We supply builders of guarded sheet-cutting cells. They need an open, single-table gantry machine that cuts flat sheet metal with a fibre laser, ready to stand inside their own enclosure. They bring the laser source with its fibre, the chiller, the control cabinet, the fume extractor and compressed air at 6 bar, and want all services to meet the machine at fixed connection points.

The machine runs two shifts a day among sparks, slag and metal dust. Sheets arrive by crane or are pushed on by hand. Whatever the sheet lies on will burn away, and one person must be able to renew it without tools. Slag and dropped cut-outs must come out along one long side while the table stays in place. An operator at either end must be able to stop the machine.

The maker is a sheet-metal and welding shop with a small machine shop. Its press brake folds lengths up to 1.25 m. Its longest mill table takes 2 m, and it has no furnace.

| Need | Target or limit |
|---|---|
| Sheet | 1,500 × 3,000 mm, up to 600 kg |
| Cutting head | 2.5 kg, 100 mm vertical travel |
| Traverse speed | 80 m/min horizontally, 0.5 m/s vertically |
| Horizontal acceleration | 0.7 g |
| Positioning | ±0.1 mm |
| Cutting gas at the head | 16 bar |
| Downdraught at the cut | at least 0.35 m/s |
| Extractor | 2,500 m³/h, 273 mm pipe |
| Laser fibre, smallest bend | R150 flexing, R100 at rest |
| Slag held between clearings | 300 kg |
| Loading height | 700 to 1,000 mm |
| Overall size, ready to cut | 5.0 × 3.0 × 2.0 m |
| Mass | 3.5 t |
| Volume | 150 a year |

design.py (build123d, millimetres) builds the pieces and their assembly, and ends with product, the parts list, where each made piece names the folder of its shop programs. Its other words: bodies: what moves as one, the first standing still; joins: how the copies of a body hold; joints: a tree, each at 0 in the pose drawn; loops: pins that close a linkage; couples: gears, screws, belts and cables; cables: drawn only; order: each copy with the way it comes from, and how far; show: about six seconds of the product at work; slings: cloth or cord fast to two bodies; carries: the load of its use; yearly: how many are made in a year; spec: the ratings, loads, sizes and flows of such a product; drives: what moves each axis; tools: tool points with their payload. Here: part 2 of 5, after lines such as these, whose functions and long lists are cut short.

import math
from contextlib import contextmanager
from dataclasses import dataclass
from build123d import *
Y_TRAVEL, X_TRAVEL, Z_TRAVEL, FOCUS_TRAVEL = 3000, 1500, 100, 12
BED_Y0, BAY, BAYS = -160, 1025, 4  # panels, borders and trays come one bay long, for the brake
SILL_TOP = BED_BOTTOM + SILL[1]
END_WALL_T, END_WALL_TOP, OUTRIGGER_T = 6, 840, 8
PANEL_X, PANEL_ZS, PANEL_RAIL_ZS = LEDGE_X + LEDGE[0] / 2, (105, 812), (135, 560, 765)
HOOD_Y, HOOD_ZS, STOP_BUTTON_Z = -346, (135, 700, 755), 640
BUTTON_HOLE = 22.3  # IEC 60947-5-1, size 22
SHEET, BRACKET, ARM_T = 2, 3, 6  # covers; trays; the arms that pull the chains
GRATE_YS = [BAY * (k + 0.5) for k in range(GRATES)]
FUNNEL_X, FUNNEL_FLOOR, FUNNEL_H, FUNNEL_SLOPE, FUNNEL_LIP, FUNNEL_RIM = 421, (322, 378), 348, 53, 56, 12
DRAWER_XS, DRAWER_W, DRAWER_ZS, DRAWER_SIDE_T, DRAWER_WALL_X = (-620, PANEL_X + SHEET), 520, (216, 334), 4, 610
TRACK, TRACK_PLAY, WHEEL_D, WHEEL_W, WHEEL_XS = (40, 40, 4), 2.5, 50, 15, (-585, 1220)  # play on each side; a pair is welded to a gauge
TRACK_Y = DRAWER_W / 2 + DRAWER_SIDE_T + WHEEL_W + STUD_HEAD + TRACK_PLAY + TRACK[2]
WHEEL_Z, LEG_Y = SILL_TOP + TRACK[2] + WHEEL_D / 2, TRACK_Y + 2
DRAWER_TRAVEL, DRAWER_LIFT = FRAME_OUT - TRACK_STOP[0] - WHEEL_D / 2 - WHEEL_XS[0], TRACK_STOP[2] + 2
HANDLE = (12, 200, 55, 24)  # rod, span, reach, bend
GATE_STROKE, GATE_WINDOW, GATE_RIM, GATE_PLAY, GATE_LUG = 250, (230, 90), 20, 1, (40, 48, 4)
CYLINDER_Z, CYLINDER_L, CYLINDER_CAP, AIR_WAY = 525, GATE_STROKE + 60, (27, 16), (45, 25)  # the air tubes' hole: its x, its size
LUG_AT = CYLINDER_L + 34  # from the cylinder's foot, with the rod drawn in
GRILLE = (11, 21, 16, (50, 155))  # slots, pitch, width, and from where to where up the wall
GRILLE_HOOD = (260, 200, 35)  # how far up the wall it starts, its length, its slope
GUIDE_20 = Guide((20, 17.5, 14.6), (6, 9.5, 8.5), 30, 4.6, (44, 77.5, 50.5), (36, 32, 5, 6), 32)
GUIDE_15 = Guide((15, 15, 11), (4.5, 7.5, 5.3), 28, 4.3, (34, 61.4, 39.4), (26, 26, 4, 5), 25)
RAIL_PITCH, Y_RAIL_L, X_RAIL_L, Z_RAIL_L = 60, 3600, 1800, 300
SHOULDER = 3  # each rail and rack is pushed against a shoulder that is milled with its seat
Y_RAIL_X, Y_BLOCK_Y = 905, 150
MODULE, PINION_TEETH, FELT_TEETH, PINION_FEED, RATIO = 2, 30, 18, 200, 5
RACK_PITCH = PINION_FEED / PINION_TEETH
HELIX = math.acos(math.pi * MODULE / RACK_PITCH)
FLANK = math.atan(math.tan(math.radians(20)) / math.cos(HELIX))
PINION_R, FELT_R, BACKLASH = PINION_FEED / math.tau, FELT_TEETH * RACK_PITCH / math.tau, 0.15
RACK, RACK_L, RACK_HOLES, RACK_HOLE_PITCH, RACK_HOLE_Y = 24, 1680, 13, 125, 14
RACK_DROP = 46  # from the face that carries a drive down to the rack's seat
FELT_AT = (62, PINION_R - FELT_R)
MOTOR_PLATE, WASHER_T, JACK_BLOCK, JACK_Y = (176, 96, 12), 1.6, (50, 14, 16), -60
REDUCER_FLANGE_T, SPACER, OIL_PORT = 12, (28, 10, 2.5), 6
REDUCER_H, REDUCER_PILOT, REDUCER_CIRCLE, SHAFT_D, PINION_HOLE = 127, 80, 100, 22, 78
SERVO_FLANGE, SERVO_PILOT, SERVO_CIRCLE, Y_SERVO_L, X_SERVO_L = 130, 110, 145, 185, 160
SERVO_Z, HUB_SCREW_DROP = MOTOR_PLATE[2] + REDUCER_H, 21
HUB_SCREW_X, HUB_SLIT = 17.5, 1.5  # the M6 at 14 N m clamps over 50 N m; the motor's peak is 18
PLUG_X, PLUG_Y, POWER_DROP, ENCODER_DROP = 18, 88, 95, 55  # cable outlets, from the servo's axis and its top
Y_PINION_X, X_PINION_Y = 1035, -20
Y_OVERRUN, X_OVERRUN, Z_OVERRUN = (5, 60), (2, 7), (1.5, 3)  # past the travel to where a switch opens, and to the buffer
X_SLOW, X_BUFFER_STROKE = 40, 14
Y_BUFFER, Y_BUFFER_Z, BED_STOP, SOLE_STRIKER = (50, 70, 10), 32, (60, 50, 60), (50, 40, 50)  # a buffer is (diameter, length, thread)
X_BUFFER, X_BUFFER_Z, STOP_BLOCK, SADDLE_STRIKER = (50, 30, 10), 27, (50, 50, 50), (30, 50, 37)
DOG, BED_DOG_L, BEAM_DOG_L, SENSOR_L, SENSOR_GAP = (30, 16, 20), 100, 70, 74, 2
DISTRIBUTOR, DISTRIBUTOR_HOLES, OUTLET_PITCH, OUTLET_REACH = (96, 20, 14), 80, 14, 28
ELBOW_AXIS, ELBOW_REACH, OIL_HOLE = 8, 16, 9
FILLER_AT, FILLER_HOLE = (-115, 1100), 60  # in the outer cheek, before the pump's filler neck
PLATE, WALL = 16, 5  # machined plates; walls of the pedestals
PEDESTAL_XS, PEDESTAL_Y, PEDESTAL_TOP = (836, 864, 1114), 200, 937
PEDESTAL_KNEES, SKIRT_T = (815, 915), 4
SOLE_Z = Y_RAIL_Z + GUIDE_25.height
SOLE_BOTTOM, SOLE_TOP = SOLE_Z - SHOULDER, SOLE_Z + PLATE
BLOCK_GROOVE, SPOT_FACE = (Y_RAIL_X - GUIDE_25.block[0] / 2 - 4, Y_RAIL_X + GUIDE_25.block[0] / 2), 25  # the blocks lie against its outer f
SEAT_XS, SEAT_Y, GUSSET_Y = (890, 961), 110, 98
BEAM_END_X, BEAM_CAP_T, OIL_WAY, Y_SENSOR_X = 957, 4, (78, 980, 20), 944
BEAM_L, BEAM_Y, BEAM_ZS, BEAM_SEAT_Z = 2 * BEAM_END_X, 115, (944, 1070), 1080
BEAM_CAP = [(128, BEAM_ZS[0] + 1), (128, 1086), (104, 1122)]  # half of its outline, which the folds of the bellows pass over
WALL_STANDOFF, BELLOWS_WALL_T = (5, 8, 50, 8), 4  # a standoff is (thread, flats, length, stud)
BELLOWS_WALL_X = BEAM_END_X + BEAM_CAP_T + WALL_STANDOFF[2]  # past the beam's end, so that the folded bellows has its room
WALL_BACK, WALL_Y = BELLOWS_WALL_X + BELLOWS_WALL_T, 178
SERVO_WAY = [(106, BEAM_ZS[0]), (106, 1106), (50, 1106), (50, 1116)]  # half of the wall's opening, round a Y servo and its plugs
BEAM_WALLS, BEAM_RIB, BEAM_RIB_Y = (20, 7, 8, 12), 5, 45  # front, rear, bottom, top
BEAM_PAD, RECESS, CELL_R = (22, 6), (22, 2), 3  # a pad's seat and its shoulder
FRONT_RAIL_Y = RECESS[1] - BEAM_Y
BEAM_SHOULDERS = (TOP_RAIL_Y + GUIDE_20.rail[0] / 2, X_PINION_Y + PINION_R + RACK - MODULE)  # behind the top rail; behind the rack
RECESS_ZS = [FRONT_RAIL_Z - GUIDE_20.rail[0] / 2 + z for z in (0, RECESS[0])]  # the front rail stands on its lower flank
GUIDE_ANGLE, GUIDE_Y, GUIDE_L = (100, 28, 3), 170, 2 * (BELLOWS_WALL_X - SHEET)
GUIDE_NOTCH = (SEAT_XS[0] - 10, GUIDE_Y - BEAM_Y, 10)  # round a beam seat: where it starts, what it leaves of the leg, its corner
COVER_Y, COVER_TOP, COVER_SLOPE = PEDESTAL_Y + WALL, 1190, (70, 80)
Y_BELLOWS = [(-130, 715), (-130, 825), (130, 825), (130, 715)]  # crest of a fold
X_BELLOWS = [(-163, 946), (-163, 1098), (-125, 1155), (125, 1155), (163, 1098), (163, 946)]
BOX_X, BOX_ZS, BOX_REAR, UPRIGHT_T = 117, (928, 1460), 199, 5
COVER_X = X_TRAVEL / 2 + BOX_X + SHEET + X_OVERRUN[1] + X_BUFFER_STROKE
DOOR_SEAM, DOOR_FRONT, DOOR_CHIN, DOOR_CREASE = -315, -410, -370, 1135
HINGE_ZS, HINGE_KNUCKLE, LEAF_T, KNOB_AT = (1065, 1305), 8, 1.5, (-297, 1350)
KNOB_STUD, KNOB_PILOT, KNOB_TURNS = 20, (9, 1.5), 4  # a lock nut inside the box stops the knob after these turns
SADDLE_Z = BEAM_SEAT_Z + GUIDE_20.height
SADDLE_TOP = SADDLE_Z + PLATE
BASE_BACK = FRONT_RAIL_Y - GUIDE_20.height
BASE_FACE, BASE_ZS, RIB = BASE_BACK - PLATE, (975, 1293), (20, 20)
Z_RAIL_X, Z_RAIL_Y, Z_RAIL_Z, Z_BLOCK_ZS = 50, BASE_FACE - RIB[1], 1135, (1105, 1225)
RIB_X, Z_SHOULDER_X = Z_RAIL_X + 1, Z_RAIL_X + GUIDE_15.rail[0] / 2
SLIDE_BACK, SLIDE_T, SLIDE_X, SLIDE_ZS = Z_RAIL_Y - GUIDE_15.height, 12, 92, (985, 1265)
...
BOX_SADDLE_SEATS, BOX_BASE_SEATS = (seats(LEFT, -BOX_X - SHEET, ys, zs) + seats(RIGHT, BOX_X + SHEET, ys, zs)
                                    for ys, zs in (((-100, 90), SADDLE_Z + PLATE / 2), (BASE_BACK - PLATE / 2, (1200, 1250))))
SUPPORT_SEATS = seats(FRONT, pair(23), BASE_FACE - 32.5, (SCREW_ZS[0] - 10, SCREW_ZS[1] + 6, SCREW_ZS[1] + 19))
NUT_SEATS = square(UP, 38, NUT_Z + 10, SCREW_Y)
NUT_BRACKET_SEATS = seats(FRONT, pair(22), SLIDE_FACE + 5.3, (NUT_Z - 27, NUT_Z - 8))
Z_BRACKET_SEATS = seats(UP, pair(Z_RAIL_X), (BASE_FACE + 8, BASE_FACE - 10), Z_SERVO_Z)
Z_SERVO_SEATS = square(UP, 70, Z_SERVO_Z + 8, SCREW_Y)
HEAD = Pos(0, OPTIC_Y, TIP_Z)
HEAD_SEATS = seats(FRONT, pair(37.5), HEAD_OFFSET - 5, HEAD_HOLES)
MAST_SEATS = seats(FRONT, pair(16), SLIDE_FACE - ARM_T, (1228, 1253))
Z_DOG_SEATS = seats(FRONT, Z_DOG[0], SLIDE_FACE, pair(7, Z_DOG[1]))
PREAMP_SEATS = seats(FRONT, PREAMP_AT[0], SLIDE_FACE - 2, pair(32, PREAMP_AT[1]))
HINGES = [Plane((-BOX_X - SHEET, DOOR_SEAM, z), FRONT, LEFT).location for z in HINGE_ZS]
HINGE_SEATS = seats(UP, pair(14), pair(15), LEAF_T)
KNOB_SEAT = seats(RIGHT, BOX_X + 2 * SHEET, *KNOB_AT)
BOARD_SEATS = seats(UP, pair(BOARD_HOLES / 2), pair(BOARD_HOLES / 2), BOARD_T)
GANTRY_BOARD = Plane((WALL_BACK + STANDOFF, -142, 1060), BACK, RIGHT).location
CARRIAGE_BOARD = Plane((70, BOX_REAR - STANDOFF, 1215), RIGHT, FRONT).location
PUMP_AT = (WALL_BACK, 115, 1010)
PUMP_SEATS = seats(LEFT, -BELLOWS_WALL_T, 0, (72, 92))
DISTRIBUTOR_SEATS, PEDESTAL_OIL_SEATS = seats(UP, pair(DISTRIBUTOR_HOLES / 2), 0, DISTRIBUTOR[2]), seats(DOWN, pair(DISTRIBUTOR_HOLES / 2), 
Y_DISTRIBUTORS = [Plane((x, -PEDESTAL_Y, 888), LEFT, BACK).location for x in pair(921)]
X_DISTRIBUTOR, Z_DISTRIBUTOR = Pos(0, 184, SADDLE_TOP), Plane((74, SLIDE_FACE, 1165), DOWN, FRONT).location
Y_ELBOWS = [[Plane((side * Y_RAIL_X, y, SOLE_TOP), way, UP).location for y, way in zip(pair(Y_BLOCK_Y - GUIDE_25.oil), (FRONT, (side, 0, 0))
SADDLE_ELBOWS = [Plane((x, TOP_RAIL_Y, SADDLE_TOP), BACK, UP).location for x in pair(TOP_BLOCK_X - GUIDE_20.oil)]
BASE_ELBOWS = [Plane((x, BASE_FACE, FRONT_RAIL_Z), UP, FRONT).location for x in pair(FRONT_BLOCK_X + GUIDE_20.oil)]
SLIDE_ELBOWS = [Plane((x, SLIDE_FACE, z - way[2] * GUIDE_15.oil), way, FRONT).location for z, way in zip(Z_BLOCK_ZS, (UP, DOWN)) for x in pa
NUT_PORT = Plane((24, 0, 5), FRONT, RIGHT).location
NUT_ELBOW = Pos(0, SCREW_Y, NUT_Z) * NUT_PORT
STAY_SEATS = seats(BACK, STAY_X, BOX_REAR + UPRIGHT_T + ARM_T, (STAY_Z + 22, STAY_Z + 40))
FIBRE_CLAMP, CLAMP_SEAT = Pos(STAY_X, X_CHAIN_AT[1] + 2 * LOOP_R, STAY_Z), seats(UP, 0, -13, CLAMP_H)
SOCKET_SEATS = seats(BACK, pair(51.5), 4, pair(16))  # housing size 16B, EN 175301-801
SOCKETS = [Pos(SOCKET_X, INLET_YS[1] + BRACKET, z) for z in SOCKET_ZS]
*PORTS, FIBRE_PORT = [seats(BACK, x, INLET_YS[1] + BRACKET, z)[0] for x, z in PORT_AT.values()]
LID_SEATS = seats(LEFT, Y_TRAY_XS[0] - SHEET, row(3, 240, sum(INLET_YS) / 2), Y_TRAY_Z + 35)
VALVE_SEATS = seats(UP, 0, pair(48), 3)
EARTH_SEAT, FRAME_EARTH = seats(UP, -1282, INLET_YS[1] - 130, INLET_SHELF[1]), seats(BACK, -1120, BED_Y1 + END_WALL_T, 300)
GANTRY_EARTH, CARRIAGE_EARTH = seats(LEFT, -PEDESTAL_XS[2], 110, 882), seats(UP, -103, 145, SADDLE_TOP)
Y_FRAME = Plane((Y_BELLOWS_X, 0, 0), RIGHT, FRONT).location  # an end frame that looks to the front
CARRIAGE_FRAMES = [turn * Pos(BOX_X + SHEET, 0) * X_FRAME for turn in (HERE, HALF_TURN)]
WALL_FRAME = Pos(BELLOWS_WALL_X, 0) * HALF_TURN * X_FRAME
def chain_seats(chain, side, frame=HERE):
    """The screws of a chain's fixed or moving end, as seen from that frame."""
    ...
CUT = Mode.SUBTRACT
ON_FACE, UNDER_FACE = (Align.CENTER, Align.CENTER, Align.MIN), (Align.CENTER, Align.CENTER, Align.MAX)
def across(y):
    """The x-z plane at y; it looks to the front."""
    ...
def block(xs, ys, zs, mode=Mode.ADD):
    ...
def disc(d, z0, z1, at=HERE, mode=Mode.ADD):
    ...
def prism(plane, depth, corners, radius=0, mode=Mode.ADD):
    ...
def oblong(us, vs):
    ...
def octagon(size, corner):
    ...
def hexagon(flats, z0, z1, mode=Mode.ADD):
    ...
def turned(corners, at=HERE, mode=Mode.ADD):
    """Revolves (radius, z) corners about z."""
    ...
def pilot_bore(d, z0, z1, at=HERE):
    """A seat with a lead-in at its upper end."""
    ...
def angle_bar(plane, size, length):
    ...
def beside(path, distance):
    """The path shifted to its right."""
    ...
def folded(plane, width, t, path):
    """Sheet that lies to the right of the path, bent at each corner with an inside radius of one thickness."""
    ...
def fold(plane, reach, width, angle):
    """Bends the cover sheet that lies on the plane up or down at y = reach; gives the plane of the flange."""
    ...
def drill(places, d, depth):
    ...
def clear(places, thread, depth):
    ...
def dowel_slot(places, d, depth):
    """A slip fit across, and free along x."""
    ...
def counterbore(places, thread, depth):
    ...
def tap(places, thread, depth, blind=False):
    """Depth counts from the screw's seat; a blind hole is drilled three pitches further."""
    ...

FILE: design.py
# ================================================================ slag funnels, drawers and cladding
def make_funnel():
    """One blank; its four corner seams are welded from end to end. Like all that the beam and the slag reach, it is left bare."""
    sin, cos = math.sin(math.radians(FUNNEL_SLOPE)), math.cos(math.radians(FUNNEL_SLOPE))
    slant = (FUNNEL_H - 3 * SHEET * (1 - cos)) / sin
    with BuildPart() as part:
        Box(*FUNNEL_FLOOR, SHEET, align=ON_FACE)
        prism(Plane.XY, SHEET, oblong(*(pair(size / 2 - FUNNEL_RIM) for size in FUNNEL_FLOOR)), 10, CUT)  # outlet
        for k in range(4):
            width, reach, hung = FUNNEL_FLOOR[k % 2], FUNNEL_FLOOR[1 - k % 2] / 2, k % 2 == 0
            wall = fold(Plane(Rot(0, 0, 90 * k)), reach, width, FUNNEL_SLOPE)
            edge = [(width / 2, 0), *[(width / 2 + SHEET * sin + s * cos - 0.3, s) for s in (8, slant - 8)]]
            edge += [(edge[-1][0], slant)] * hung
            prism(wall, SHEET, edge + [(-x, s) for x, s in edge[::-1]])
            if k == 1:  # the fumes are drawn off through a grille
                for x in row(*GRILLE[:2]):
                    prism(wall, SHEET, oblong(pair(GRILLE[2] / 2, x), GRILLE[3]), 3, CUT)
            if hung:  # a lip lies on the cross tube
                prism(fold(wall, slant, 2 * edge[-1][0], -FUNNEL_SLOPE), SHEET, oblong(pair(edge[-1][0]), (0, FUNNEL_LIP)))
    return part.part


GRILLE_WALL = Rot(0, 0, 90) * Pos(0, FUNNEL_FLOOR[0] / 2, 2 * SHEET) * Rot(FUNNEL_SLOPE, 0, 0) * Pos(0, 0, -SHEET)  # its inner face
GRILLE_HOOD_PLACE = GRILLE_WALL * Pos(0, GRILLE_HOOD[0]) * Rot(GRILLE_HOOD[2] - FUNNEL_SLOPE, 0, 0)


def make_grille_hood():
    """It spans the funnel, welded to three walls, and sheds the slag past the grille into the outlet."""
    (start, length, slope), wall = GRILLE_HOOD, math.radians(FUNNEL_SLOPE)
    top = FUNNEL_FLOOR[1] / 2 + SHEET * math.sin(wall) + start * math.cos(wall) - 0.3
    bottom = top - length * math.sin(math.radians(slope)) / math.tan(wall)
    with BuildPart() as part:
        prism(Plane.XY, SHEET, [(top, 0), (-top, 0), (-bottom, -length), (bottom, -length)])
    return part.part


def make_drawer_pan():
    (back, front), (floor, top) = DRAWER_XS, DRAWER_ZS
    with BuildPart() as part:
        folded(across(DRAWER_W / 2), DRAWER_W, BRACKET, [(front, floor), (back, floor), (back, top)])
    return part.part


def make_drawer_wall():
    with BuildPart() as part:
        block(pair(BRACKET / 2, DRAWER_WALL_X), pair(DRAWER_W / 2), (DRAWER_ZS[0] + BRACKET, DRAWER_ZS[1]))
    return part.part


def make_drawer_side():
    with BuildPart() as part:
        prism(across(DRAWER_SIDE_T / 2), DRAWER_SIDE_T, oblong(DRAWER_XS, DRAWER_ZS))
        clear(seats(FRONT, WHEEL_XS[0], -DRAWER_SIDE_T / 2, WHEEL_Z), 10, DRAWER_SIDE_T)
    return part.part


def make_drawer_front():
    """Its two legs stand on wheels on the floor; slots set their height."""
    back, tip, bottom = DRAWER_XS[1], WHEEL_XS[1] + 20, 8
    with BuildPart() as part:
        folded(Plane.XY.offset(bottom), DRAWER_ZS[1] + DRAWER_LIFT + 18 - bottom, DRAWER_SIDE_T, [(tip, -LEG_Y), (back, -LEG_Y), (back, LEG_Y), (tip, LEG_Y)])
        prism(Plane.YZ.offset(back), DRAWER_SIDE_T, oblong(pair(LEG_Y - 50), (-20, SILL_TOP - 15)), 12, CUT)
        with BuildSketch(Plane.XZ):
            with Locations((WHEEL_XS[1], WHEEL_D / 2 + 3)):
                SlotCenterToCenter(16, CLEAR[10], rotation=90)
        extrude(amount=LEG_Y, both=True, mode=CUT)
    return part.part


def make_drawer_handle():
    rod, span, reach, bend = HANDLE
    with BuildPart() as part:
        with BuildLine():
            FilletPolyline((0, -span / 2), (reach, -span / 2), (reach, span / 2), (0, span / 2), radius=bend)
        with BuildSketch(Plane((0, -span / 2, 0), z_dir=RIGHT)):
            Circle(rod / 2)
        sweep()
    return part.part


def make_side_panel():
    with BuildPart() as part:
        prism(Plane.YZ.offset(PANEL_X), SHEET, oblong((1, BAY - 1), PANEL_ZS), 3)
        clear(PANEL_SEATS, 5, SHEET)
    return part.part


def make_drawer_panel():
    blank = make_side_panel()
    with BuildPart() as part:
        add(blank)
        prism(Plane.YZ.offset(PANEL_X), SHEET, oblong(pair(TRACK_Y, GRATE_YS[0] - BED_Y0), (SILL_TOP, DRAWER_ZS[1] + DRAWER_LIFT + 6)), 3, CUT)
    return part.part


def hood_outline():
    wall, (bottom, knee, top) = BED_Y0 - END_WALL_T, HOOD_ZS
    return [(wall - SHEET, bottom), (HOOD_Y, bottom), (HOOD_Y, knee), (HOOD_Y + top - knee, top), (wall - SHEET, top)]


def make_front_hood():
    outline = hood_outline()
    with BuildPart() as part:
        folded(Plane.YZ.offset(0.5 - PANEL_X / 2), PANEL_X - 1, SHEET, [(outline[0][0], HOOD_ZS[0] - 30), *outline, (outline[0][0], HOOD_ZS[2] + 30)])
        clear(HOOD_SEATS, 5, SHEET)
        drill(seats(FRONT, 0, HOOD_Y, STOP_BUTTON_Z), BUTTON_HOLE, SHEET)
    return part.part


def make_hood_cheek():
    with BuildPart() as part:
        prism(Plane.YZ.offset(-SHEET / 2), SHEET, hood_outline(), 2 * SHEET)
    return part.part


def side_channel(ys, top):
    outer, inner = Y_TRAY_XS
    floor = Y_TRAY_Z - BRACKET
    folded(across(ys[1]), ys[1] - ys[0], BRACKET, [(inner, top), (inner, floor), (outer, floor), (outer, floor + 50)])


def make_y_tray():
    with BuildPart() as part:
        side_channel((0.5, BAY - 0.5), PANEL_RAIL_ZS[1] + 15)
        clear(TRAY_SEATS, 5, BRACKET)
        clear(chain_seats(Y_CHAIN, -1, BAY_PLACES[1]), 5, 10)
    return part.part


def make_inlet_box():
    with BuildPart() as part:
        side_channel(INLET_YS, INLET_TOP)
        clear(on(BAY_PLACES[2], TRAY_SEATS[:2]), 5, BRACKET)
        clear(LID_SEATS + on(Pos(VALVE_AT), VALVE_SEATS), 5, 10)
        drill(seats(UP, -1270, row(3, 110, INLET_YS[1] - 130), Y_TRAY_Z), 11, BRACKET)  # drains
    return part.part


def make_inlet_shelf():
    front, top = INLET_SHELF
    with BuildPart() as part:
        block((Y_TRAY_XS[0] + 0.5, Y_TRAY_XS[1] - BRACKET), (front, INLET_YS[1]), (top - BRACKET, top))
        clear(EARTH_SEAT, 5, BRACKET)
    return part.part


def make_inlet_plate():
    with BuildPart() as part:
        face = across(INLET_YS[1] + BRACKET)
        prism(face, BRACKET, oblong(Y_TRAY_XS, (Y_TRAY_Z - BRACKET, INLET_TOP)), 2 * BRACKET)
        for z in SOCKET_ZS:
            prism(face, BRACKET, oblong(pair(SOCKET_CUT[0] / 2, SOCKET_X), pair(SOCKET_CUT[1] / 2, z)), 2, CUT)
        clear(on(SOCKETS, SOCKET_SEATS), 4, 10)
        clear(PORTS, 14, BRACKET)
        clear([FIBRE_PORT], GLAND, BRACKET)  # the fibre's plug passes
    return part.part


def make_inlet_lid():
    outer, top = Y_TRAY_XS[0] - SHEET, INLET_TOP + SHEET
    with BuildPart() as part:
        folded(across(INLET_YS[1]), INLET_YS[1] - INLET_YS[0], SHEET, [(outer, Y_TRAY_Z + 20), (outer, top), (Y_TRAY_XS[1], top)])
        clear(LID_SEATS, 5, SHEET)
        for y in row(10, 25, (INLET_SHELF[0] + INLET_YS[1]) / 2):  # leaking gas gets out under the shelf
            prism(Plane.YZ.offset(outer), SHEET, oblong(pair(4, y), (INLET_SHELF[1] - 90, INLET_SHELF[1] - 15)), 2, CUT)
    return part.part


# ================================================================ pedestals
def drive_holes(frame, t=PLATE):
    """What a rack drive needs of the plate that it stands on."""
    drill([frame], PINION_HOLE, t)
    tap(on(frame, MOTOR_PLATE_SEATS), 8, MOTOR_PLATE[2] + t)
    tap(on(frame, JACK_SEATS), 5, JACK_BLOCK[2] + t)
    tap([frame * Pos(*FELT_AT)], 10, t)


def make_pedestal_sole():
    t = SOLE_TOP - SOLE_BOTTOM
    with BuildPart() as part:
        block((PEDESTAL_XS[0], PEDESTAL_XS[2] - WALL), pair(PEDESTAL_Y), (SOLE_BOTTOM, SOLE_TOP))
        block(BLOCK_GROOVE, pair(PEDESTAL_Y), (SOLE_BOTTOM, SOLE_Z), CUT)
        counterbore(Y_BLOCK_SEATS, 6, t)
        drive_holes(Y_DRIVE, t)
        drill(behind([Y_DRIVE * Pos(*FELT_AT)], t), SPOT_FACE, SHOULDER)
        tap(Y_SENSOR_SEATS, 12, t)
        tap(Y_ELBOWS[1], 6, t)
    return part.part


def make_sole_striker():
    with BuildPart() as part:
        Box(*SOLE_STRIKER, align=UNDER_FACE)
    return part.part


def skirt_line(bottom):
    foot, waist, _ = PEDESTAL_XS
    return [(foot, bottom), (foot, PEDESTAL_KNEES[0]), (waist, PEDESTAL_KNEES[1]), (waist, PEDESTAL_TOP)]


def pedestal_wall():
    bottom = SOLE_Z + 2  # clear of the cutter that mills the sole's groove
    prism(across(WALL / 2), WALL, skirt_line(bottom) + [(PEDESTAL_XS[2], PEDESTAL_TOP), (PEDESTAL_XS[2], bottom)])
    tap(on(Pos(0, -WALL / 2) * Y_FRAME, frame_seats(Y_BELLOWS)), 4, 10)


def make_pedestal_front():
    with BuildPart() as part:
        pedestal_wall()
        clear(on(Pos(0, COVER_Y - WALL / 2) * Y_DISTRIBUTORS[1], PEDESTAL_OIL_SEATS), 5, WALL)
    return part.part


def make_pedestal_back():
    with BuildPart() as part:
        pedestal_wall()
        tap(on(Pos(0, WALL / 2 - COVER_Y), X_TRAY_SEATS[2:]), 5, 10)
    return part.part


def make_pedestal_skirt():
    with BuildPart() as part:
        folded(across(PEDESTAL_Y), 2 * PEDESTAL_Y, SKIRT_T, skirt_line(SOLE_TOP) + [(SEAT_XS[0], PEDESTAL_TOP)])
        for y in pair(Y_BLOCK_Y):  # way for the blocks' screws
            prism(Plane.XY.offset(PEDESTAL_TOP - SKIRT_T), SKIRT_T, oblong(pair(8.5, SEAT_XS[0]), pair(25, y)), 2, CUT)
    return part.part


def make_pedestal_side():
    with BuildPart() as part:
        block((PEDESTAL_XS[2] - WALL, PEDESTAL_XS[2]), pair(PEDESTAL_Y), (SOLE_BOTTOM, PEDESTAL_TOP))
        for _, y, z in [(Y_DRIVE * seat).position for seat in JACK_SCREW + HUB_SEAT]:  # ways for a key
            drill(seats(RIGHT, PEDESTAL_XS[2], y, z), 11, WALL)
        tap(COVER_SEATS + on(HALF_TURN, ARM_SEATS + GANTRY_EARTH), 5, 12)
    return part.part


def make_gusset():
    inside = beside(skirt_line(SOLE_TOP), SKIRT_T + 0.3)
    with BuildPart() as part:
        prism(across(WALL / 2), WALL, [*inside[:3], (inside[2][0], BEAM_ZS[0] - PLATE), (SEAT_XS[1], BEAM_ZS[0] - PLATE), (SEAT_XS[1], SOLE_TOP)])
    return part.part


def make_beam_seat():
    with BuildPart() as part:
        block(SEAT_XS, pair(SEAT_Y), (BEAM_ZS[0] - PLATE, BEAM_ZS[0]))
        tap(BEAM_SEATS, 10, 30)
        drill(BEAM_DOWEL, TIGHT[8], 30)
    return part.part


def make_beam_cap():
    with BuildPart() as part:
        prism(Plane.YZ.offset(BEAM_END_X), BEAM_CAP_T, BEAM_CAP + [(-y, z) for y, z in BEAM_CAP[::-1]], 4)
        tap(WALL_STANDOFF_SEATS, 5, BEAM_CAP_T)
        clear(BEAM_END_SEATS, 5, BEAM_CAP_T)
        drill(BEAM_WAYS, OIL_WAY[2], BEAM_CAP_T)
    return part.part


def make_bellows_wall():
    """It stands astride a Y servo, and comes off with pump and board when that is changed."""
    with BuildPart() as part:
        half = [*SERVO_WAY[::-1], (WALL_Y, BEAM_ZS[0]), (WALL_Y, X_BELLOWS[4][1]), (X_BELLOWS[3][0], X_BELLOWS[3][1] + 16)]
        prism(Plane.YZ.offset(BELLOWS_WALL_X), BELLOWS_WALL_T, half + [(-y, z) for y, z in half[::-1]], 4)
        tap(on(WALL_FRAME, frame_seats(X_BELLOWS)), 4, 10)
        tap(on(GANTRY_BOARD, BOARD_SEATS), 3, 20)
        clear(on(Pos(PUMP_AT), PUMP_SEATS) + WALL_SEATS, 5, BELLOWS_WALL_T)
    return part.part

# ================================================================ beam and end covers
def beam_cells():
    front, rear, bottom, top = BEAM_WALLS
    middle = sum(BEAM_ZS) / 2
    ys = [front - BEAM_Y, *pair(BEAM_RIB / 2, -BEAM_RIB_Y, BEAM_RIB_Y), BEAM_Y - rear]
    zs = [BEAM_ZS[0] + bottom, *pair(BEAM_RIB / 2, middle), BEAM_ZS[1] - top]
    return [oblong(ys[j:j + 2], zs[k:k + 2]) for j in (0, 2, 4) for k in (0, 2)]


def beam_outline(spare=0):
    (bottom, top), (seat, land), pad_top = BEAM_ZS, BEAM_PAD, BEAM_SEAT_Z + SHOULDER + spare
    pads = [(y + dy, z) for y in BEAM_SHOULDERS for dy, z in ((land, top), (land, pad_top), (-seat, pad_top), (-seat, top))]
    return [(-BEAM_Y, bottom - spare), (BEAM_Y, bottom - spare), (BEAM_Y, top), *pads, (-BEAM_Y, top)]


BEAM_DOGS = [Pos(x, y, BEAM_ZS[1]) for (middle, y), past in zip(X_SENSORS, (-X_SLOW, X_OVERRUN[0])) for x in pair((X_TRAVEL + BEAM_DOG_L) / 2 + past, middle)]
DOG_SEATS = seats(UP, pair(20), 0, DOG[2] - 4.5)


def make_beam():
    ends = [HERE, HALF_TURN]
    with BuildPart() as part:
        prism(Plane.YZ.offset(-BEAM_L / 2), BEAM_L, beam_outline())
        for cell in beam_cells():
            prism(Plane.YZ.offset(-BEAM_L / 2), BEAM_L, cell, CELL_R, CUT)
        block(pair(BEAM_L / 2), (-BEAM_Y, FRONT_RAIL_Y), RECESS_ZS, CUT)
        for y in BEAM_SHOULDERS:
            block(pair(BEAM_L / 2), (y - BEAM_PAD[0], y), (BEAM_SEAT_Z, BEAM_SEAT_Z + SHOULDER), CUT)
        tap(on(X_RAILS[0], rail_seats(GUIDE_20, X_RAIL_L)), 5, 22, blind=True)
        tap(on(X_RAILS[1], rail_seats(GUIDE_20, X_RAIL_L)), 5, 21.5, blind=True)
        tap(on(X_RACK, X_RACK_SEATS), 6, 32, blind=True)
        drill(on(X_RACK, X_RACK_DOWEL), TIGHT[6], RACK + 16)
        tap(on(X_STOPS, STOP_SEATS), 8, 55)
        drill(on(X_STOPS, STOP_DOWEL), TIGHT[8], BEAM_WALLS[3])
        tap(on(ends, BEAM_END_SEATS), 5, 18, blind=True)
        tap(on(ends, GUIDE_SEATS), 5, 15)
        tap(on(BEAM_DOGS, DOG_SEATS), 4, 28, blind=True)
        clear(on(ends, BEAM_SEATS), 10, BEAM_WALLS[2])
        drill(on(ends, on(Pos(0, 0, 125), BEAM_SEATS)), 21, 80)  # washer, bolt and driver go down through top and rib
        drill(on(HALF_TURN, BEAM_DOWEL), SLIP[8], BEAM_WALLS[2])
        dowel_slot(BEAM_DOWEL, 8, BEAM_WALLS[2])
    return part.part


BELLOWS_GUIDE = Pos(0, GUIDE_Y, BEAM_ZS[0] - GUIDE_ANGLE[2]) * HALF_TURN


def make_bellows_guide():
    start, ledge, corner = GUIDE_NOTCH
    with BuildPart() as part:
        angle_bar(Plane.YZ, GUIDE_ANGLE, GUIDE_L)
        for xs in ((start, GUIDE_L), (-GUIDE_L, -start)):
            prism(Plane.XY, GUIDE_ANGLE[2], oblong(xs, (ledge, 2 * GUIDE_ANGLE[0])), corner, CUT)
        clear(on(BELLOWS_GUIDE.inverse(), GUIDE_SEATS), 5, GUIDE_ANGLE[2])
    return part.part


def make_x_tray():
    floor = X_TRAY_Z - BRACKET
    with BuildPart() as part:
        folded(Plane.YZ.offset(0.5), PEDESTAL_XS[2] - 1, BRACKET, [(X_TRAY_Y, floor + 24), (X_TRAY_Y, floor), (COVER_Y, floor), (COVER_Y, PEDESTAL_TOP - 6)])
        clear(X_TRAY_SEATS, 5, BRACKET)
        clear(chain_seats(X_CHAIN, -1, GANTRY * X_TRAYS[1]), 5, 10)
    return part.part


def make_tray_hanger():
    top = BEAM_ZS[0] - GUIDE_ANGLE[2]
    with BuildPart() as part:
        folded(Plane.YZ.offset(-200), 400, BRACKET, [(-95, top), (COVER_Y, top), (COVER_Y, top - 40)])
        clear(HANGER_SEATS + HUNG_SEATS, 5, 2 * BRACKET)
    return part.part


def make_chain_arm():
    wall, tip = -PEDESTAL_XS[2] - ARM_T, Y_CHAIN_AT[0] - Y_CHAIN.width / 2
    with BuildPart() as part:
        folded(across(85), 80, ARM_T, [(tip, Y_ARM_Z), (wall, Y_ARM_Z), (wall, Y_ARM_Z + 35)])
        clear(ARM_SEATS, 5, ARM_T)
        tap(chain_seats(Y_CHAIN, 1, GANTRY), 5, 10)
    return part.part


def cover_outline(bottom=PEDESTAL_TOP):
    back, down = COVER_SLOPE
    return [(-COVER_Y, bottom), (-COVER_Y, COVER_TOP - down), (back - COVER_Y, COVER_TOP), (COVER_Y, COVER_TOP), (COVER_Y, bottom)]


COVER_W = PEDESTAL_XS[2] - COVER_X - SHEET


def make_end_cover():
    with BuildPart() as part:
        folded(Plane.YZ.offset(-COVER_W / 2), COVER_W, SHEET, cover_outline())
        prism(across(COVER_Y), SHEET, oblong(pair(100), pair(40, PEDESTAL_TOP)), 10, CUT)  # cable way
    return part.part


def make_outer_cheek():
    with BuildPart() as part:
        prism(Plane.YZ.offset(-SHEET / 2), SHEET, cover_outline(PEDESTAL_TOP - 22), 2 * SHEET)
        clear(on(Pos(-PEDESTAL_XS[2] - SHEET / 2, 0), COVER_SEATS), 5, SHEET)
        drill(seats(RIGHT, SHEET / 2, *FILLER_AT), FILLER_HOLE, SHEET)
    return part.part


def make_inner_cheek():
    opening = beside(X_BELLOWS, -15)
    with BuildPart() as part:
        prism(Plane.YZ.offset(-SHEET / 2), SHEET, cover_outline() + [(opening[-1][0], PEDESTAL_TOP), *opening[-2:0:-1], (opening[0][0], PEDESTAL_TOP)], 2 * SHEET)
    return part.part


# ================================================================ rack drive mounts
def make_motor_plate():
    with BuildPart() as part:
        prism(Plane.XY, MOTOR_PLATE[2], oblong(pair(MOTOR_PLATE[0] / 2), pair(MOTOR_PLATE[1] / 2)), 5)
        pilot_bore(REDUCER_PILOT, 0, MOTOR_PLATE[2])
        counterbore(REDUCER_SEATS, 6, MOTOR_PLATE[2])
        drill([Pos(*FELT_AT, MOTOR_PLATE[2])], 13, MOTOR_PLATE[2])  # oil line
        with BuildSketch():
            with Locations(*[(seat.position.X, seat.position.Y) for seat in MOTOR_PLATE_SEATS]):
                SlotCenterToCenter(5, CLEAR[8], rotation=90)  # room to set the mesh
        extrude(amount=MOTOR_PLATE[2], mode=CUT)
    return part.part


def make_jack_block():
    with BuildPart() as part:
        block(pair(JACK_BLOCK[0] / 2), pair(JACK_BLOCK[1] / 2, JACK_Y), (0, JACK_BLOCK[2]))
        clear(JACK_SEATS, 5, JACK_BLOCK[2])
        tap(JACK_SCREW, 6, 20)
    return part.part


def make_beam_dog():
    with BuildPart() as part:
        Box(BEAM_DOG_L, *DOG[1:], align=ON_FACE)
        counterbore(DOG_SEATS, 4, DOG[2])
    return part.part


# ================================================================ carriage and slide
def make_saddle():
    """Dowelled to the Z base it makes an angle, which the faces of the top and the front blocks locate."""
    with BuildPart() as part:
        block(pair(BOX_X), (BASE_BACK, BOX_REAR), (SADDLE_Z, SADDLE_TOP))
        counterbore(X_BLOCK_SEATS[:8], 5, PLATE)
        drive_holes(X_DRIVE)
        tap(X_SENSOR_SEATS, 12, PLATE)
        tap(CARRIAGE_EARTH, 5, PLATE)
        prism(Plane.XY.offset(SADDLE_Z), PLATE, oblong(pair(85), (122, 166)), 12, CUT)  # saves weight
        tap(BASE_SEATS, 6, 28, blind=True)
        tap(UPRIGHT_SEATS, 6, 19, blind=True)
        tap(BOX_SADDLE_SEATS, 5, 14, blind=True)
        drill(BASE_DOWELS, TIGHT[6], PLATE + 17)
        clear(on(STRIKERS, STRIKER_SEATS), 8, PLATE)
        drill(on(Pos(0, 0, PLATE), STRIKERS), SLIP[8], PLATE)
        tap(SADDLE_ELBOWS, 6, PLATE)
        tap(on(X_DISTRIBUTOR, DISTRIBUTOR_SEATS), 4, 30)
    return part.part


def make_saddle_striker():
    with BuildPart() as part:
        Box(*SADDLE_STRIKER, align=UNDER_FACE)
        tap(STRIKER_SEATS, 8, PLATE + 18, blind=True)
        drill([HERE], TIGHT[8], 15)
    return part.part


def make_z_base():
    with BuildPart() as part:
        block(pair(BOX_X), (BASE_FACE, BASE_BACK), BASE_ZS)
        for x in pair(RIB_X):
            block(pair(RIB[0] / 2, x), (Z_RAIL_Y - SHOULDER, BASE_FACE), BASE_ZS)
        block(pair(Z_SHOULDER_X), (Z_RAIL_Y - SHOULDER, Z_RAIL_Y), BASE_ZS, CUT)
        counterbore(X_BLOCK_SEATS[8:], 5, PLATE)
        counterbore(BASE_SEATS, 6, PLATE)
        tap(on(Z_RAILS, rail_seats(GUIDE_15, Z_RAIL_L)), 4, 22, blind=True)
        tap(SUPPORT_SEATS, 6, 50)
        tap(Z_SENSOR_SEATS, 12, PLATE)
        tap(Z_BRACKET_SEATS, 6, 28, blind=True)
        tap(BOX_BASE_SEATS, 5, 14, blind=True)
        drill(BASE_DOWELS[:1], SLIP[6], PLATE)
        dowel_slot(BASE_DOWELS[1:], 6, PLATE)
        drill(BASE_OIL_WAYS, OIL_HOLE, PLATE)
        tap(BASE_ELBOWS, 6, PLATE)
    return part.part


def make_z_motor_bracket():
    with BuildPart() as part:
        prism(Plane.XY.offset(BASE_ZS[1]), Z_BRACKET_T, oblong(pair(Z_RAIL_X + 12), (SCREW_Y - 32, BASE_BACK)), 3)
        pilot_bore(50, BASE_ZS[1], Z_SERVO_Z, Pos(0, SCREW_Y))  # pilot of a 60 servo flange
        clear(Z_BRACKET_SEATS, 6, Z_BRACKET_T)
        tap(Z_SERVO_SEATS, 5, 25)
    return part.part


def make_slide():
    with BuildPart() as part:
        prism(across(SLIDE_BACK), SLIDE_T, oblong(pair(SLIDE_X), SLIDE_ZS), 5)
        counterbore(Z_BLOCK_SEATS, 4, SLIDE_T)
        counterbore(NUT_BRACKET_SEATS, 5, SLIDE_T)
        clear(Z_DOG_SEATS, 4, SLIDE_T)
        tap(on(HEAD, HEAD_SEATS) + MAST_SEATS, 5, 20)
        tap(PREAMP_SEATS + on(Z_DISTRIBUTOR, DISTRIBUTOR_SEATS), 4, 30)
        tap(SLIDE_ELBOWS, 6, SLIDE_T)
        drill(seats(FRONT, NUT_ELBOW.position.X + ELBOW_AXIS, SLIDE_FACE, NUT_ELBOW.position.Z), OIL_HOLE, SLIDE_T)
    return part.part


def make_nut_bracket():
    w, d, h = NUT_BRACKET
    with BuildPart() as part:
        block(pair(w / 2), (SLIDE_BACK, SLIDE_BACK + d), (NUT_Z - h, NUT_Z))
        pilot_bore(28, NUT_Z - h, NUT_Z, Pos(0, SCREW_Y))  # DIN 69051 nut for a screw of 16
        tap(NUT_SEATS, 5, 22, blind=True)
        tap(NUT_BRACKET_SEATS, 5, 18, blind=True)
    return part.part


Z_DOG_PLACE = Plane((Z_DOG[0], SLIDE_BACK, Z_DOG[1]), UP, BACK).location


def make_slide_dog():
    with BuildPart() as part:
        Box(*DOG, align=ON_FACE)
        tap(on(Z_DOG_PLACE.inverse(), Z_DOG_SEATS), 4, 22, blind=True)
    return part.part


def make_chain_mast():
    foot, head, knee = SLIDE_FACE - ARM_T, OPTIC_Y + Z_CHAIN.height / 2, 1375
    with BuildPart() as part:
        folded(Plane.YZ.offset(-28), 56, ARM_T, [(foot, 1215), (foot, knee), (head, knee + foot - head), (head, Z_CHAIN_PIN - 14)])
        clear(MAST_SEATS, 5, ARM_T)
        tap(chain_seats(Z_CHAIN, 1, CARRIAGE), 5, 10)
    return part.part


def make_upright():
    face = across(BOX_REAR + UPRIGHT_T)
    with BuildPart() as part:
        prism(face, UPRIGHT_T, oblong(pair(BOX_X - 0.3), (BASE_ZS[0], BOX_ZS[1] - SHEET - 0.5)), 4)  # its foot guards rail and rack
        prism(face, UPRIGHT_T, oblong((-BOX_X - 20, CABLE_WAY[0]), CABLE_WAY[1]), 8, CUT)
        prism(face, UPRIGHT_T, oblong(pair(Z_CHAIN.width / 2 + 6), (Z_CHAIN_AT[2] - 12, BOX_ZS[1] + 20)), 4, CUT)  # the chain leans in here
        clear(UPRIGHT_SEATS, 6, UPRIGHT_T)
        tap(SHELF_SEATS + STAY_SEATS + chain_seats(Z_CHAIN, -1, CARRIAGE), 5, 12)
        tap(on(CARRIAGE_BOARD, BOARD_SEATS), 3, 20)
    return part.part


def make_chain_shelf():
    wall = BOX_REAR + UPRIGHT_T
    with BuildPart() as part:
        folded(Plane.YZ.offset(SHELF_X - 25), 50, ARM_T, [(wall, X_SHELF_Z - 42), (wall, X_SHELF_Z), (X_CHAIN_AT[1] + X_CHAIN.width / 2, X_SHELF_Z)])
        clear(SHELF_SEATS, 5, ARM_T)
        tap(chain_seats(X_CHAIN, 1, CARRIAGE), 5, 10)
    return part.part


def make_fibre_stay():
    wall = BOX_REAR + UPRIGHT_T + ARM_T
    with BuildPart() as part:
        folded(Plane.YZ.offset(STAY_X - STAY_W / 2), STAY_W, ARM_T, [(wall, STAY_Z + 50), (wall, STAY_Z), (FIBRE_CLAMP.position.Y + 10, STAY_Z)])
        clear(STAY_SEATS, 5, ARM_T)
        tap(on(FIBRE_CLAMP, CLAMP_SEAT), 5, CLAMP_H + ARM_T)
    return part.part


# ================================================================ head box
def box_half(side):
    """A side with half of the top; it comes off sideways, and the chain stays."""
    outer, rear, arch, low = side * (BOX_X + SHEET), BOX_REAR + UPRIGHT_T, SADDLE_Z - 2, BASE_ZS[0]
    folded(across(rear), rear - DOOR_SEAM - 1, SHEET, [(outer, BOX_ZS[0]), (outer, BOX_ZS[1]), (side * 0.3, BOX_ZS[1])][::-side])
    (near, far), over = pair(X_BUFFER[0] / 2 + 6, X_PINION_Y), BEAM_ZS[1] + X_BUFFER_Z + X_BUFFER[0] / 2 + 6
    notch = [(far, arch), (far, over), (near, over), (near, arch)]
    prism(Plane.YZ.offset(-BOX_X - SHEET), 2 * (BOX_X + SHEET),  # round the beam, its rails, the buffer, the bellows guides and the pedestals
          [(-COVER_Y - 7, 900), (rear + 20, 900), (rear + 20, low), (133, low), (133, arch), *notch, (-135, arch), (-135, low), (-COVER_Y - 7, low)], 3, CUT)
    for y in (OPTIC_Y - 10, Z_CHAIN_AT[1] - 10):  # round the chain
        prism(Plane.XY.offset(BOX_ZS[1] - SHEET), SHEET, oblong(pair(Z_CHAIN.width / 2 + 6), pair(38, y)), 2, CUT)
    clear(BOX_SADDLE_SEATS + BOX_BASE_SEATS, 5, SHEET)
    clear(on(CARRIAGE_FRAMES, frame_seats(X_BELLOWS)), 4, 10)


def make_left_box_half():
    with BuildPart() as part:
        box_half(-1)
        clear(on(HINGES, HINGE_SEATS[:2]), 4, 10)
    return part.part


def make_right_box_half():
    with BuildPart() as part:
        box_half(1)
        clear(KNOB_SEAT, 5, 10)
    return part.part


def door_outline():
    return [(DOOR_CHIN, BOX_ZS[0]), (DOOR_FRONT, DOOR_CREASE), (DOOR_FRONT, BOX_ZS[1]), (DOOR_SEAM - 1, BOX_ZS[1])]


def make_door():
    with BuildPart() as part:
        folded(Plane.YZ.offset(-BOX_X), 2 * BOX_X, SHEET, door_outline())
    return part.part


def make_door_cheek():
    with BuildPart() as part:
        prism(Plane.YZ.offset(-SHEET / 2), SHEET, door_outline() + [(DOOR_SEAM - 1, BOX_ZS[0])], 2 * SHEET)
    return part.part


def make_hinge_cheek():
    blank = make_door_cheek()
    with BuildPart() as part:
        add(blank)
        clear(on(Pos(BOX_X + SHEET / 2, 0), on(HINGES, HINGE_SEATS[2:])), 4, 10)
    return part.part


def make_door_tongue():
    """The knob's pilot locks in its keyhole; with the knob backed off, the slot leaves the stud."""
    with BuildPart() as part:
        prism(Plane.YZ.offset(BOX_X + SHEET), SHEET, oblong((DOOR_SEAM - 30, KNOB_AT[0] + 12), pair(14, KNOB_AT[1])), 5)
        drill(KNOB_SEAT, KNOB_PILOT[0] + 1, SHEET)
        prism(Plane.YZ.offset(BOX_X + SHEET), SHEET, oblong((KNOB_AT[0], KNOB_AT[0] + 20), pair(CLEAR[6] / 2, KNOB_AT[1])), mode=CUT)
    return part.part


def make_sensor_board():
    with BuildPart() as part:
        Box(*BOARD, BOARD_T, align=ON_FACE)
        drill(BOARD_SEATS, 3.2, BOARD_T)
    return part.part


# ================================================================ bought: guides, racks and drives
def rail_section(guide, play=0):
    w, h, waist = guide.rail[0] / 2 + play, guide.rail[1], guide.rail[2] / 2 + play
    half = [(w, -play), (w, 0.45 * h), (waist, 0.58 * h), (waist, 0.68 * h), (w, 0.8 * h), (w, h + play)]
    return half + [(-y, z) for y, z in half[::-1]]


def make_rail(guide, length):
    with BuildPart() as part:
        prism(Plane.YZ.offset(-length / 2), length, rail_section(guide))
        with Locations(*[(x, 0, guide.rail[1]) for x in row(length // RAIL_PITCH, RAIL_PITCH)]):
            CounterBoreHole(guide.hole[0] / 2, guide.hole[1] / 2, guide.hole[2], guide.rail[1])
    return part.part


def make_block(guide):
    width, length, steel = guide.block
    with BuildPart() as part:
        block(pair(steel / 2), pair(width / 2), (guide.gap, guide.height))
        block(pair(length / 2), pair(width / 2 - 0.7), (guide.gap, guide.height - 1.5))  # end caps and wipers
        prism(Plane.YZ.offset(-length / 2), length, rail_section(guide, 0.06), mode=CUT)
        tap(block_seats(guide), *guide.screws[2:])
        for x in pair(guide.oil):  # an O-ring seals each oil port against the plate
            disc(9, guide.height - 1.5, guide.height, Pos(x, 0))
        drill(seats(UP, pair(guide.oil), 0, guide.height), 2, 5)
    return part.part


def make_rack(lengths):
    length = len(lengths) * RACK_L
    lean, slope = RACK * math.tan(HELIX), math.tan(FLANK)
    gap = [(way * (RACK_PITCH / 4 - y * slope), y) for way, y in ((-1, -MODULE), (-1, 1.25 * MODULE), (1, 1.25 * MODULE), (1, -MODULE))]
    teeth = [(x + dx - lean / 2, y) for x in row(round(length / RACK_PITCH) + 3, RACK_PITCH) for dx, y in gap]
    with BuildPart() as part:
        with BuildSketch():
            Polygon(*teeth, (teeth[-1][0], RACK - MODULE), (teeth[0][0], RACK - MODULE), align=None)
        extrude(amount=math.hypot(lean, RACK), dir=Vector(lean, 0, RACK).normalized())
        block(pair(length / 2), pair(RACK), (-1, RACK + 1), Mode.INTERSECT)
        counterbore(on(lengths, X_RACK_SEATS), 6, RACK)
        drill(on(lengths, RACK_DOWELS), SLIP[6], RACK)
    return part.part


def helical_gear(teeth, width):
    """Involute teeth about the rack's half height; one of them points at the rack."""
    pitch_r = teeth * RACK_PITCH / math.tau
    base = pitch_r * math.cos(FLANK)
    involute = lambda angle: math.tan(angle) - angle
    half = lambda r: (RACK_PITCH / 2 - BACKLASH) / (2 * pitch_r) + involute(FLANK) - involute(math.acos(min(base / r, 1)))
    twist = width * math.tan(HELIX) / pitch_r
    radii = (pitch_r - 1.25 * MODULE, pitch_r, pitch_r + MODULE)
    polar = lambda r, angle: (r * math.cos(angle), r * math.sin(angle), RACK / 2 - RACK_DROP - width / 2)
    middles = [math.pi / 2 + twist / 2 + k * math.tau / teeth for k in range(teeth)]
    flanks = [[polar(r, middle + way * half(r)) for r in radii[::-way]] for middle in middles for way in (-1, 1)]
    edges = [edge for a, b in zip(flanks, flanks[1:] + flanks[:1]) for edge in (Edge.make_three_point_arc(*a), Edge.make_line(a[-1], b[0]))]
    add(Solid.extrude_linear_with_rotation(Face(Wire(edges)), polar(0, 0), (0, 0, width), -math.degrees(twist)))


PINION_ZS, KEY = (1 - RACK_DROP, RACK - 1 - RACK_DROP, -6), (6, 28)  # teeth, hub; DIN 6885 key
KEY_Z = PINION_ZS[2] - 2 - KEY[1] / 2
SHAFT_END = seats(DOWN, 0, 0, PINION_ZS[0])
PINION_SET_SEAT, HUB_SEAT = seats(RIGHT, SHAFT_D / 2 + 12.5, 0, -14), seats(FRONT, HUB_SCREW_X, -7, SERVO_Z - HUB_SCREW_DROP)


def clamp_hub(seat, thread, radius, zs, root):
    """A slit along the hub, one half across it at its root, and a screw that draws the first shut."""
    block((0, radius), pair(HUB_SLIT / 2), zs, CUT)
    block((0, radius), pair(radius), pair(0.5, root), CUT)
    tap([seat], thread, 2 * radius)
    counterbore([seat], thread, -seat.position.Y)
    disc(CAP_HEAD[thread] + 0.5, 0, radius, seat, CUT)


def make_pinion():
    with BuildPart() as part:
        helical_gear(PINION_TEETH, PINION_ZS[1] - PINION_ZS[0])
        disc(48, *PINION_ZS[1:])
        disc(SHAFT_D, *PINION_ZS[::2], mode=CUT)
        block((0, SHAFT_D / 2 + 2.8), pair(KEY[0] / 2), PINION_ZS[::2], CUT)
        tap(on(Pos(1, 0), PINION_SET_SEAT), 6, 12)
    return part.part


def make_pinion_spacer():
    """The end screw draws the pinion against it, and it against the shaft's shoulder."""
    with BuildPart() as part:
        disc(SPACER[0], PINION_ZS[2], PINION_ZS[2] + SPACER[1])
        disc(SPACER[0] - 2 * SPACER[2], PINION_ZS[2], PINION_ZS[2] + SPACER[1], mode=CUT)
    return part.part


def key_shape(mode):
    with BuildSketch(Plane.YZ.offset(SHAFT_D / 2 - 3.5)) as outline:
        with Locations((0, KEY_Z)):
            SlotOverall(KEY[1], KEY[0], rotation=90)
    extrude(outline.sketch, KEY[0], mode=mode)


def make_key():
    with BuildPart() as part:
        key_shape(Mode.ADD)
    return part.part


def make_felt_gear():
    with BuildPart() as part:
        helical_gear(FELT_TEETH, 18)
        disc(12.2, -RACK_DROP, 0, mode=CUT)
    return part.part


def make_felt_gear_axle():
    low, high = pair(9.2, RACK / 2 - RACK_DROP)
    with BuildPart() as part:
        turned([(0, low - 2), (10, low - 2), (10, low), (6, low), (6, -PLATE), (5, -PLATE), (5, -OIL_PORT), (0, -OIL_PORT)])
        hexagon(17, high, -PLATE)
        disc(4, low + 6, 0, mode=CUT)
    return part.part


def make_reducer_housing():
    with BuildPart() as part:
        disc(REDUCER_PILOT - 0.04, -8, 0)
        prism(Plane.XY, REDUCER_FLANGE_T, octagon(90, 5))
        disc(86, REDUCER_FLANGE_T, 92)
        prism(Plane.XY.offset(92), REDUCER_H - 92, octagon(SERVO_FLANGE, 6))
        turned([(0, -8), (20.05, -8), (20.05, 0), (31, 0), (31, 28), (20.05, 28), (20.05, 34), (32.2, 34), (32.2, 70), (15.05, 70), (15.05, 80),
                (35, 80), (35, REDUCER_H - 6), (SERVO_PILOT / 2, REDUCER_H - 6), (SERVO_PILOT / 2, REDUCER_H), (0, REDUCER_H)], mode=CUT)
        clear(square(DOWN, REDUCER_CIRCLE, 0), 6, REDUCER_FLANGE_T)
        tap(square(UP, SERVO_CIRCLE, REDUCER_H), 8, 18)
        drill(seats(FRONT, HUB_SCREW_X, -SERVO_FLANGE / 2, REDUCER_H - HUB_SCREW_DROP), 12, 45)  # way to the input hub's screw
    return part.part


def make_reducer_output():
    """Shaft, carrier and three planets, drawn at their pitch circles."""
    flange = MOTOR_PLATE[2]
    with BuildPart() as part:
        disc(SHAFT_D - 0.02, PINION_ZS[0] + 0.5, flange - 8)
        turned([(0, -8), (20, -8), (20, 34.1), (31, 34.1), (31, 42), (13, 42), (13, -4), (0, -4)], Pos(0, 0, flange))
        with Locations((0, 0, flange + 42)):
            with PolarLocations(20, 3):
                Cylinder(11.9, 27.9, align=ON_FACE)
        key_shape(CUT)
        tap(SHAFT_END, 8, 19)
    return part.part


def make_reducer_input():
    """The sun and the hub that clamps the servo's shaft."""
    flange = MOTOR_PLATE[2]
    with BuildPart() as part:
        turned([(0, 44), (7.9, 44), (7.9, 70.1), (15, 70.1), (15, 80.1), (26, 80.1), (26, 118), (SHAFT_D / 2, 118), (SHAFT_D / 2, 85), (0, 85)], Pos(0, 0, flange))
        clamp_hub(HUB_SEAT[0], 6, 26, (flange + 94, flange + 118), flange + 94)
    return part.part


def make_servo(length):
    """Flange 130, with the encoder under its rear cap and two angled plugs."""
    with BuildPart() as part:
        disc(SERVO_PILOT - 0.04, -5, 0)
        prism(Plane.XY, 12, octagon(SERVO_FLANGE, 6))
        prism(Plane.XY.offset(12), length - 47, octagon(SERVO_FLANGE, 40))
        disc(96, length - 35, length)
        turned([(0, -5), (SHAFT_D / 2 + 0.05, -5), (SHAFT_D / 2 + 0.05, 20), (35.5, 20), (35.5, length - 50), (0, length - 50)], mode=CUT)
        clear(SERVO_SEATS, 8, 12)
        for x, drop, d in ((PLUG_X, POWER_DROP, 26), (-PLUG_X, ENCODER_DROP, 20)):
            block(pair(d / 2 + 1, x), (38, PLUG_Y + d / 2 + 1), (length - drop + 28, length - drop + 28 + d))
            disc(d, length - drop, length - drop + 28, Pos(x, PLUG_Y))
    return part.part

def make_servo_rotor(length):
    with BuildPart() as part:
        disc(SHAFT_D - 0.02, -40, 20.1)
        disc(70, 20.1, length - 50.1)
    return part.part


Z_PLUG_ZS = (45, Z_SERVO_L - 18)  # power and brake; encoder


def make_z_servo():
    """Flange 60, with spring brake and encoder."""
    with BuildPart() as part:
        disc(49.96, -3, 0)
        prism(Plane.XY, 8, octagon(60, 2))
        prism(Plane.XY.offset(8), Z_SERVO_L - 8, octagon(60, 18))
        turned([(0, -3), (7.05, -3), (7.05, 14), (16.5, 14), (16.5, 75), (7.05, 75), (7.05, 90), (24.5, 90), (24.5, 96), (0, 96)], mode=CUT)
        clear(square(UP, 70, 8), 5, 8)
        for z in Z_PLUG_ZS:
            block(pair(11), (30, 44), pair(8, z))
    return part.part


def make_z_servo_rotor():
    with BuildPart() as part:
        turned([(0, -30), (7, -30), (7, 14.1), (16, 14.1), (16, 74.9), (7, 74.9), (7, 90.2), (24, 90.2), (24, 95.8), (0, 95.8)])
    return part.part


COUPLING_SEATS = seats(FRONT, 10.5, -4.5, (5.5, 29.5))  # an M4 at 3.5 N m clamps 8 N m on the screw's end; the motor's peak is 3.7


def make_coupling():
    with BuildPart() as part:
        turned([(5, 0), (16, 0), (16, 35), (7, 35), (7, 23), (7.5, 23), (7.5, 12), (5, 12)])
        clamp_hub(COUPLING_SEATS[0], 4, 16, (0, 11.5), 11.5)
        clamp_hub(COUPLING_SEATS[1], 4, 16, (23.5, 35), 23.5)
        for way, z in ((1, 15.5), (-1, 19.5)):  # these slits let it flex
            block(pair(16), (-5 * way, 16 * way), pair(0.5, z), CUT)
    return part.part


def make_ball_screw():
    low, high = SCREW_ZS
    groove = [(5, FLOATING_ZS[0] - 1.1), (4.8, FLOATING_ZS[0] - 1.1), (4.8, FLOATING_ZS[0]), (5, FLOATING_ZS[0])]  # DIN 471
    with BuildPart() as part:
        turned([(0, low - 11), (5, low - 11), *groove, (5, low), (8, low), (8, high), (6, high), (6, high + 36), (5, high + 36), (5, high + 51), (0, high + 51)])
    return part.part


def make_ball_nut():
    with BuildPart() as part:
        disc(48, 0, 10)
        block(pair(24), pair(20), (0, 10), Mode.INTERSECT)
        disc(27.96, -47, 0)
        disc(16, -47, 10, mode=CUT)
        clear(square(UP, 38, 10), 5, 10)
        tap([NUT_PORT], 6, 8)
        drill([NUT_PORT], 2, 17)
    return part.part


def support(zs, race_zs, bolts):
    with BuildPart() as part:
        half = [(30, BASE_FACE), (30, BASE_FACE - 32.5), (17, BASE_FACE - 32.5), (17, BASE_FACE - 43)]
        prism(Plane.XY.offset(zs[0]), zs[1] - zs[0], half + [(-x, y) for x, y in half[::-1]])
        disc(19.1, *zs, Pos(0, SCREW_Y), CUT)
        disc(24.1, race_zs[0] + 1.98, race_zs[1] - 1.98, Pos(0, SCREW_Y), CUT)
        clear(bolts, 6, 32.5)
    return part.part


def make_races(zs, bore):
    with BuildPart() as part:
        disc(19, *zs)
        disc(24, zs[0] + 2, zs[1] - 2)
        disc(bore, *zs, mode=CUT)
    return part.part


FIXED_ZS, FLOATING_ZS = (SCREW_ZS[1], SCREW_ZS[1] + 26), (SCREW_ZS[0] - 8, SCREW_ZS[0])


def make_fixed_support():  # BK12
    return support((SCREW_ZS[1], SCREW_ZS[1] + 25), FIXED_ZS, SUPPORT_SEATS[1:3] + SUPPORT_SEATS[4:])


def make_floating_support():  # BF12
    return support((SCREW_ZS[0] - 20, SCREW_ZS[0]), FLOATING_ZS, SUPPORT_SEATS[::3])


def make_bearing_nut():  # RN12
    with BuildPart() as part:
        prism(Plane.XY, 8, octagon(19, 3))
        disc(12, 0, 8, mode=CUT)
    return part.part


def make_circlip():  # DIN 471, 10 x 1
    with BuildPart() as part:
        disc(12.5, 0, 1, Pos(0, 0.35))
        block(pair(4.2), (-7.5, -3), (0, 1))
        disc(9.6, 0, 1, mode=CUT)
        block(pair(1.2), (-8, 0), (0, 1), CUT)
        drill(seats(UP, pair(2.7), -6, 1), 1.5, 1)
    return part.part


BUFFER_RING_LS = (NUT_Z - 47 + Z_RANGE[0] - Z_OVERRUN[1] - SCREW_ZS[0], SCREW_ZS[1] - NUT_Z - 10 - Z_RANGE[1] - Z_OVERRUN[1])  # under and over the ball nut


def make_buffer_ring(length):
    with BuildPart() as part:
        disc(28, 0, length)
        disc(20, 0, length, mode=CUT)
    return part.part


def make_buffer(d, length, thread):
    with BuildPart() as part:
        turned([(0, -thread - 2), (thread / 2, -thread - 2), (thread / 2, 0), (d / 2, 0), (d / 2, length - 2), (d / 2 - 2, length), (0, length)])
    return part.part


def make_limit_switch():
    with BuildPart() as part:
        disc(12, 0, SENSOR_L - 6)
        disc(9, SENSOR_L - 6, SENSOR_L)
    return part.part


def make_oil_pump():
    with BuildPart() as part:
        block((0, 48), pair(38), (55, 130))  # motor and timer
        prism(Plane.XY, 55, oblong((4, 88), pair(36)), 8)  # tank
        turned([(0, 0), (12, 0), (12, 62), (15, 62), (15, 74), (0, 74)], Pos(28, 0, 30) * Rot(0, 45, 0))  # filler neck and cap, over the tank
        tap(PUMP_SEATS, 5, 14)
    return part.part


def make_distributor(outlets, tapped=False):
    """A bar with a metering valve for each outlet."""
    with BuildPart() as part:
        Box(*DISTRIBUTOR, align=ON_FACE)
        for place in seats(FRONT, row(outlets, OUTLET_PITCH), 0, DISTRIBUTOR[2] / 2):
            disc(10, 0, OUTLET_REACH, place)
        drill(DISTRIBUTOR_SEATS, 5 if tapped else CLEAR[4], DISTRIBUTOR[2])
    return part.part


def make_oil_elbow():
    with BuildPart() as part:
        disc(6, -6, 0)
        block(pair(4.5), pair(4.5), (0, ELBOW_AXIS + 5))
        disc(8, 0, ELBOW_REACH, seats(RIGHT, 0, 0, ELBOW_AXIS)[0])
    return part.part


def make_gate_cylinder():  # ISO 6432, bore 20
    (d, cap), end = CYLINDER_CAP, CYLINDER_L
    with BuildPart() as part:
        disc(22, -20, 0)
        disc(21.3, 0, end)
        disc(22, end, end + 20)
        for z in (0, end - cap):
            disc(d, z, z + cap)
        disc(20, 20, GATE_STROKE + 40, mode=CUT)
        disc(8.1, 20, end + 20, mode=CUT)
    return part.part


def make_gate_rod():
    with BuildPart() as part:
        disc(19.9, 20, 40)
        disc(8, 40, LUG_AT + 10)
    return part.part
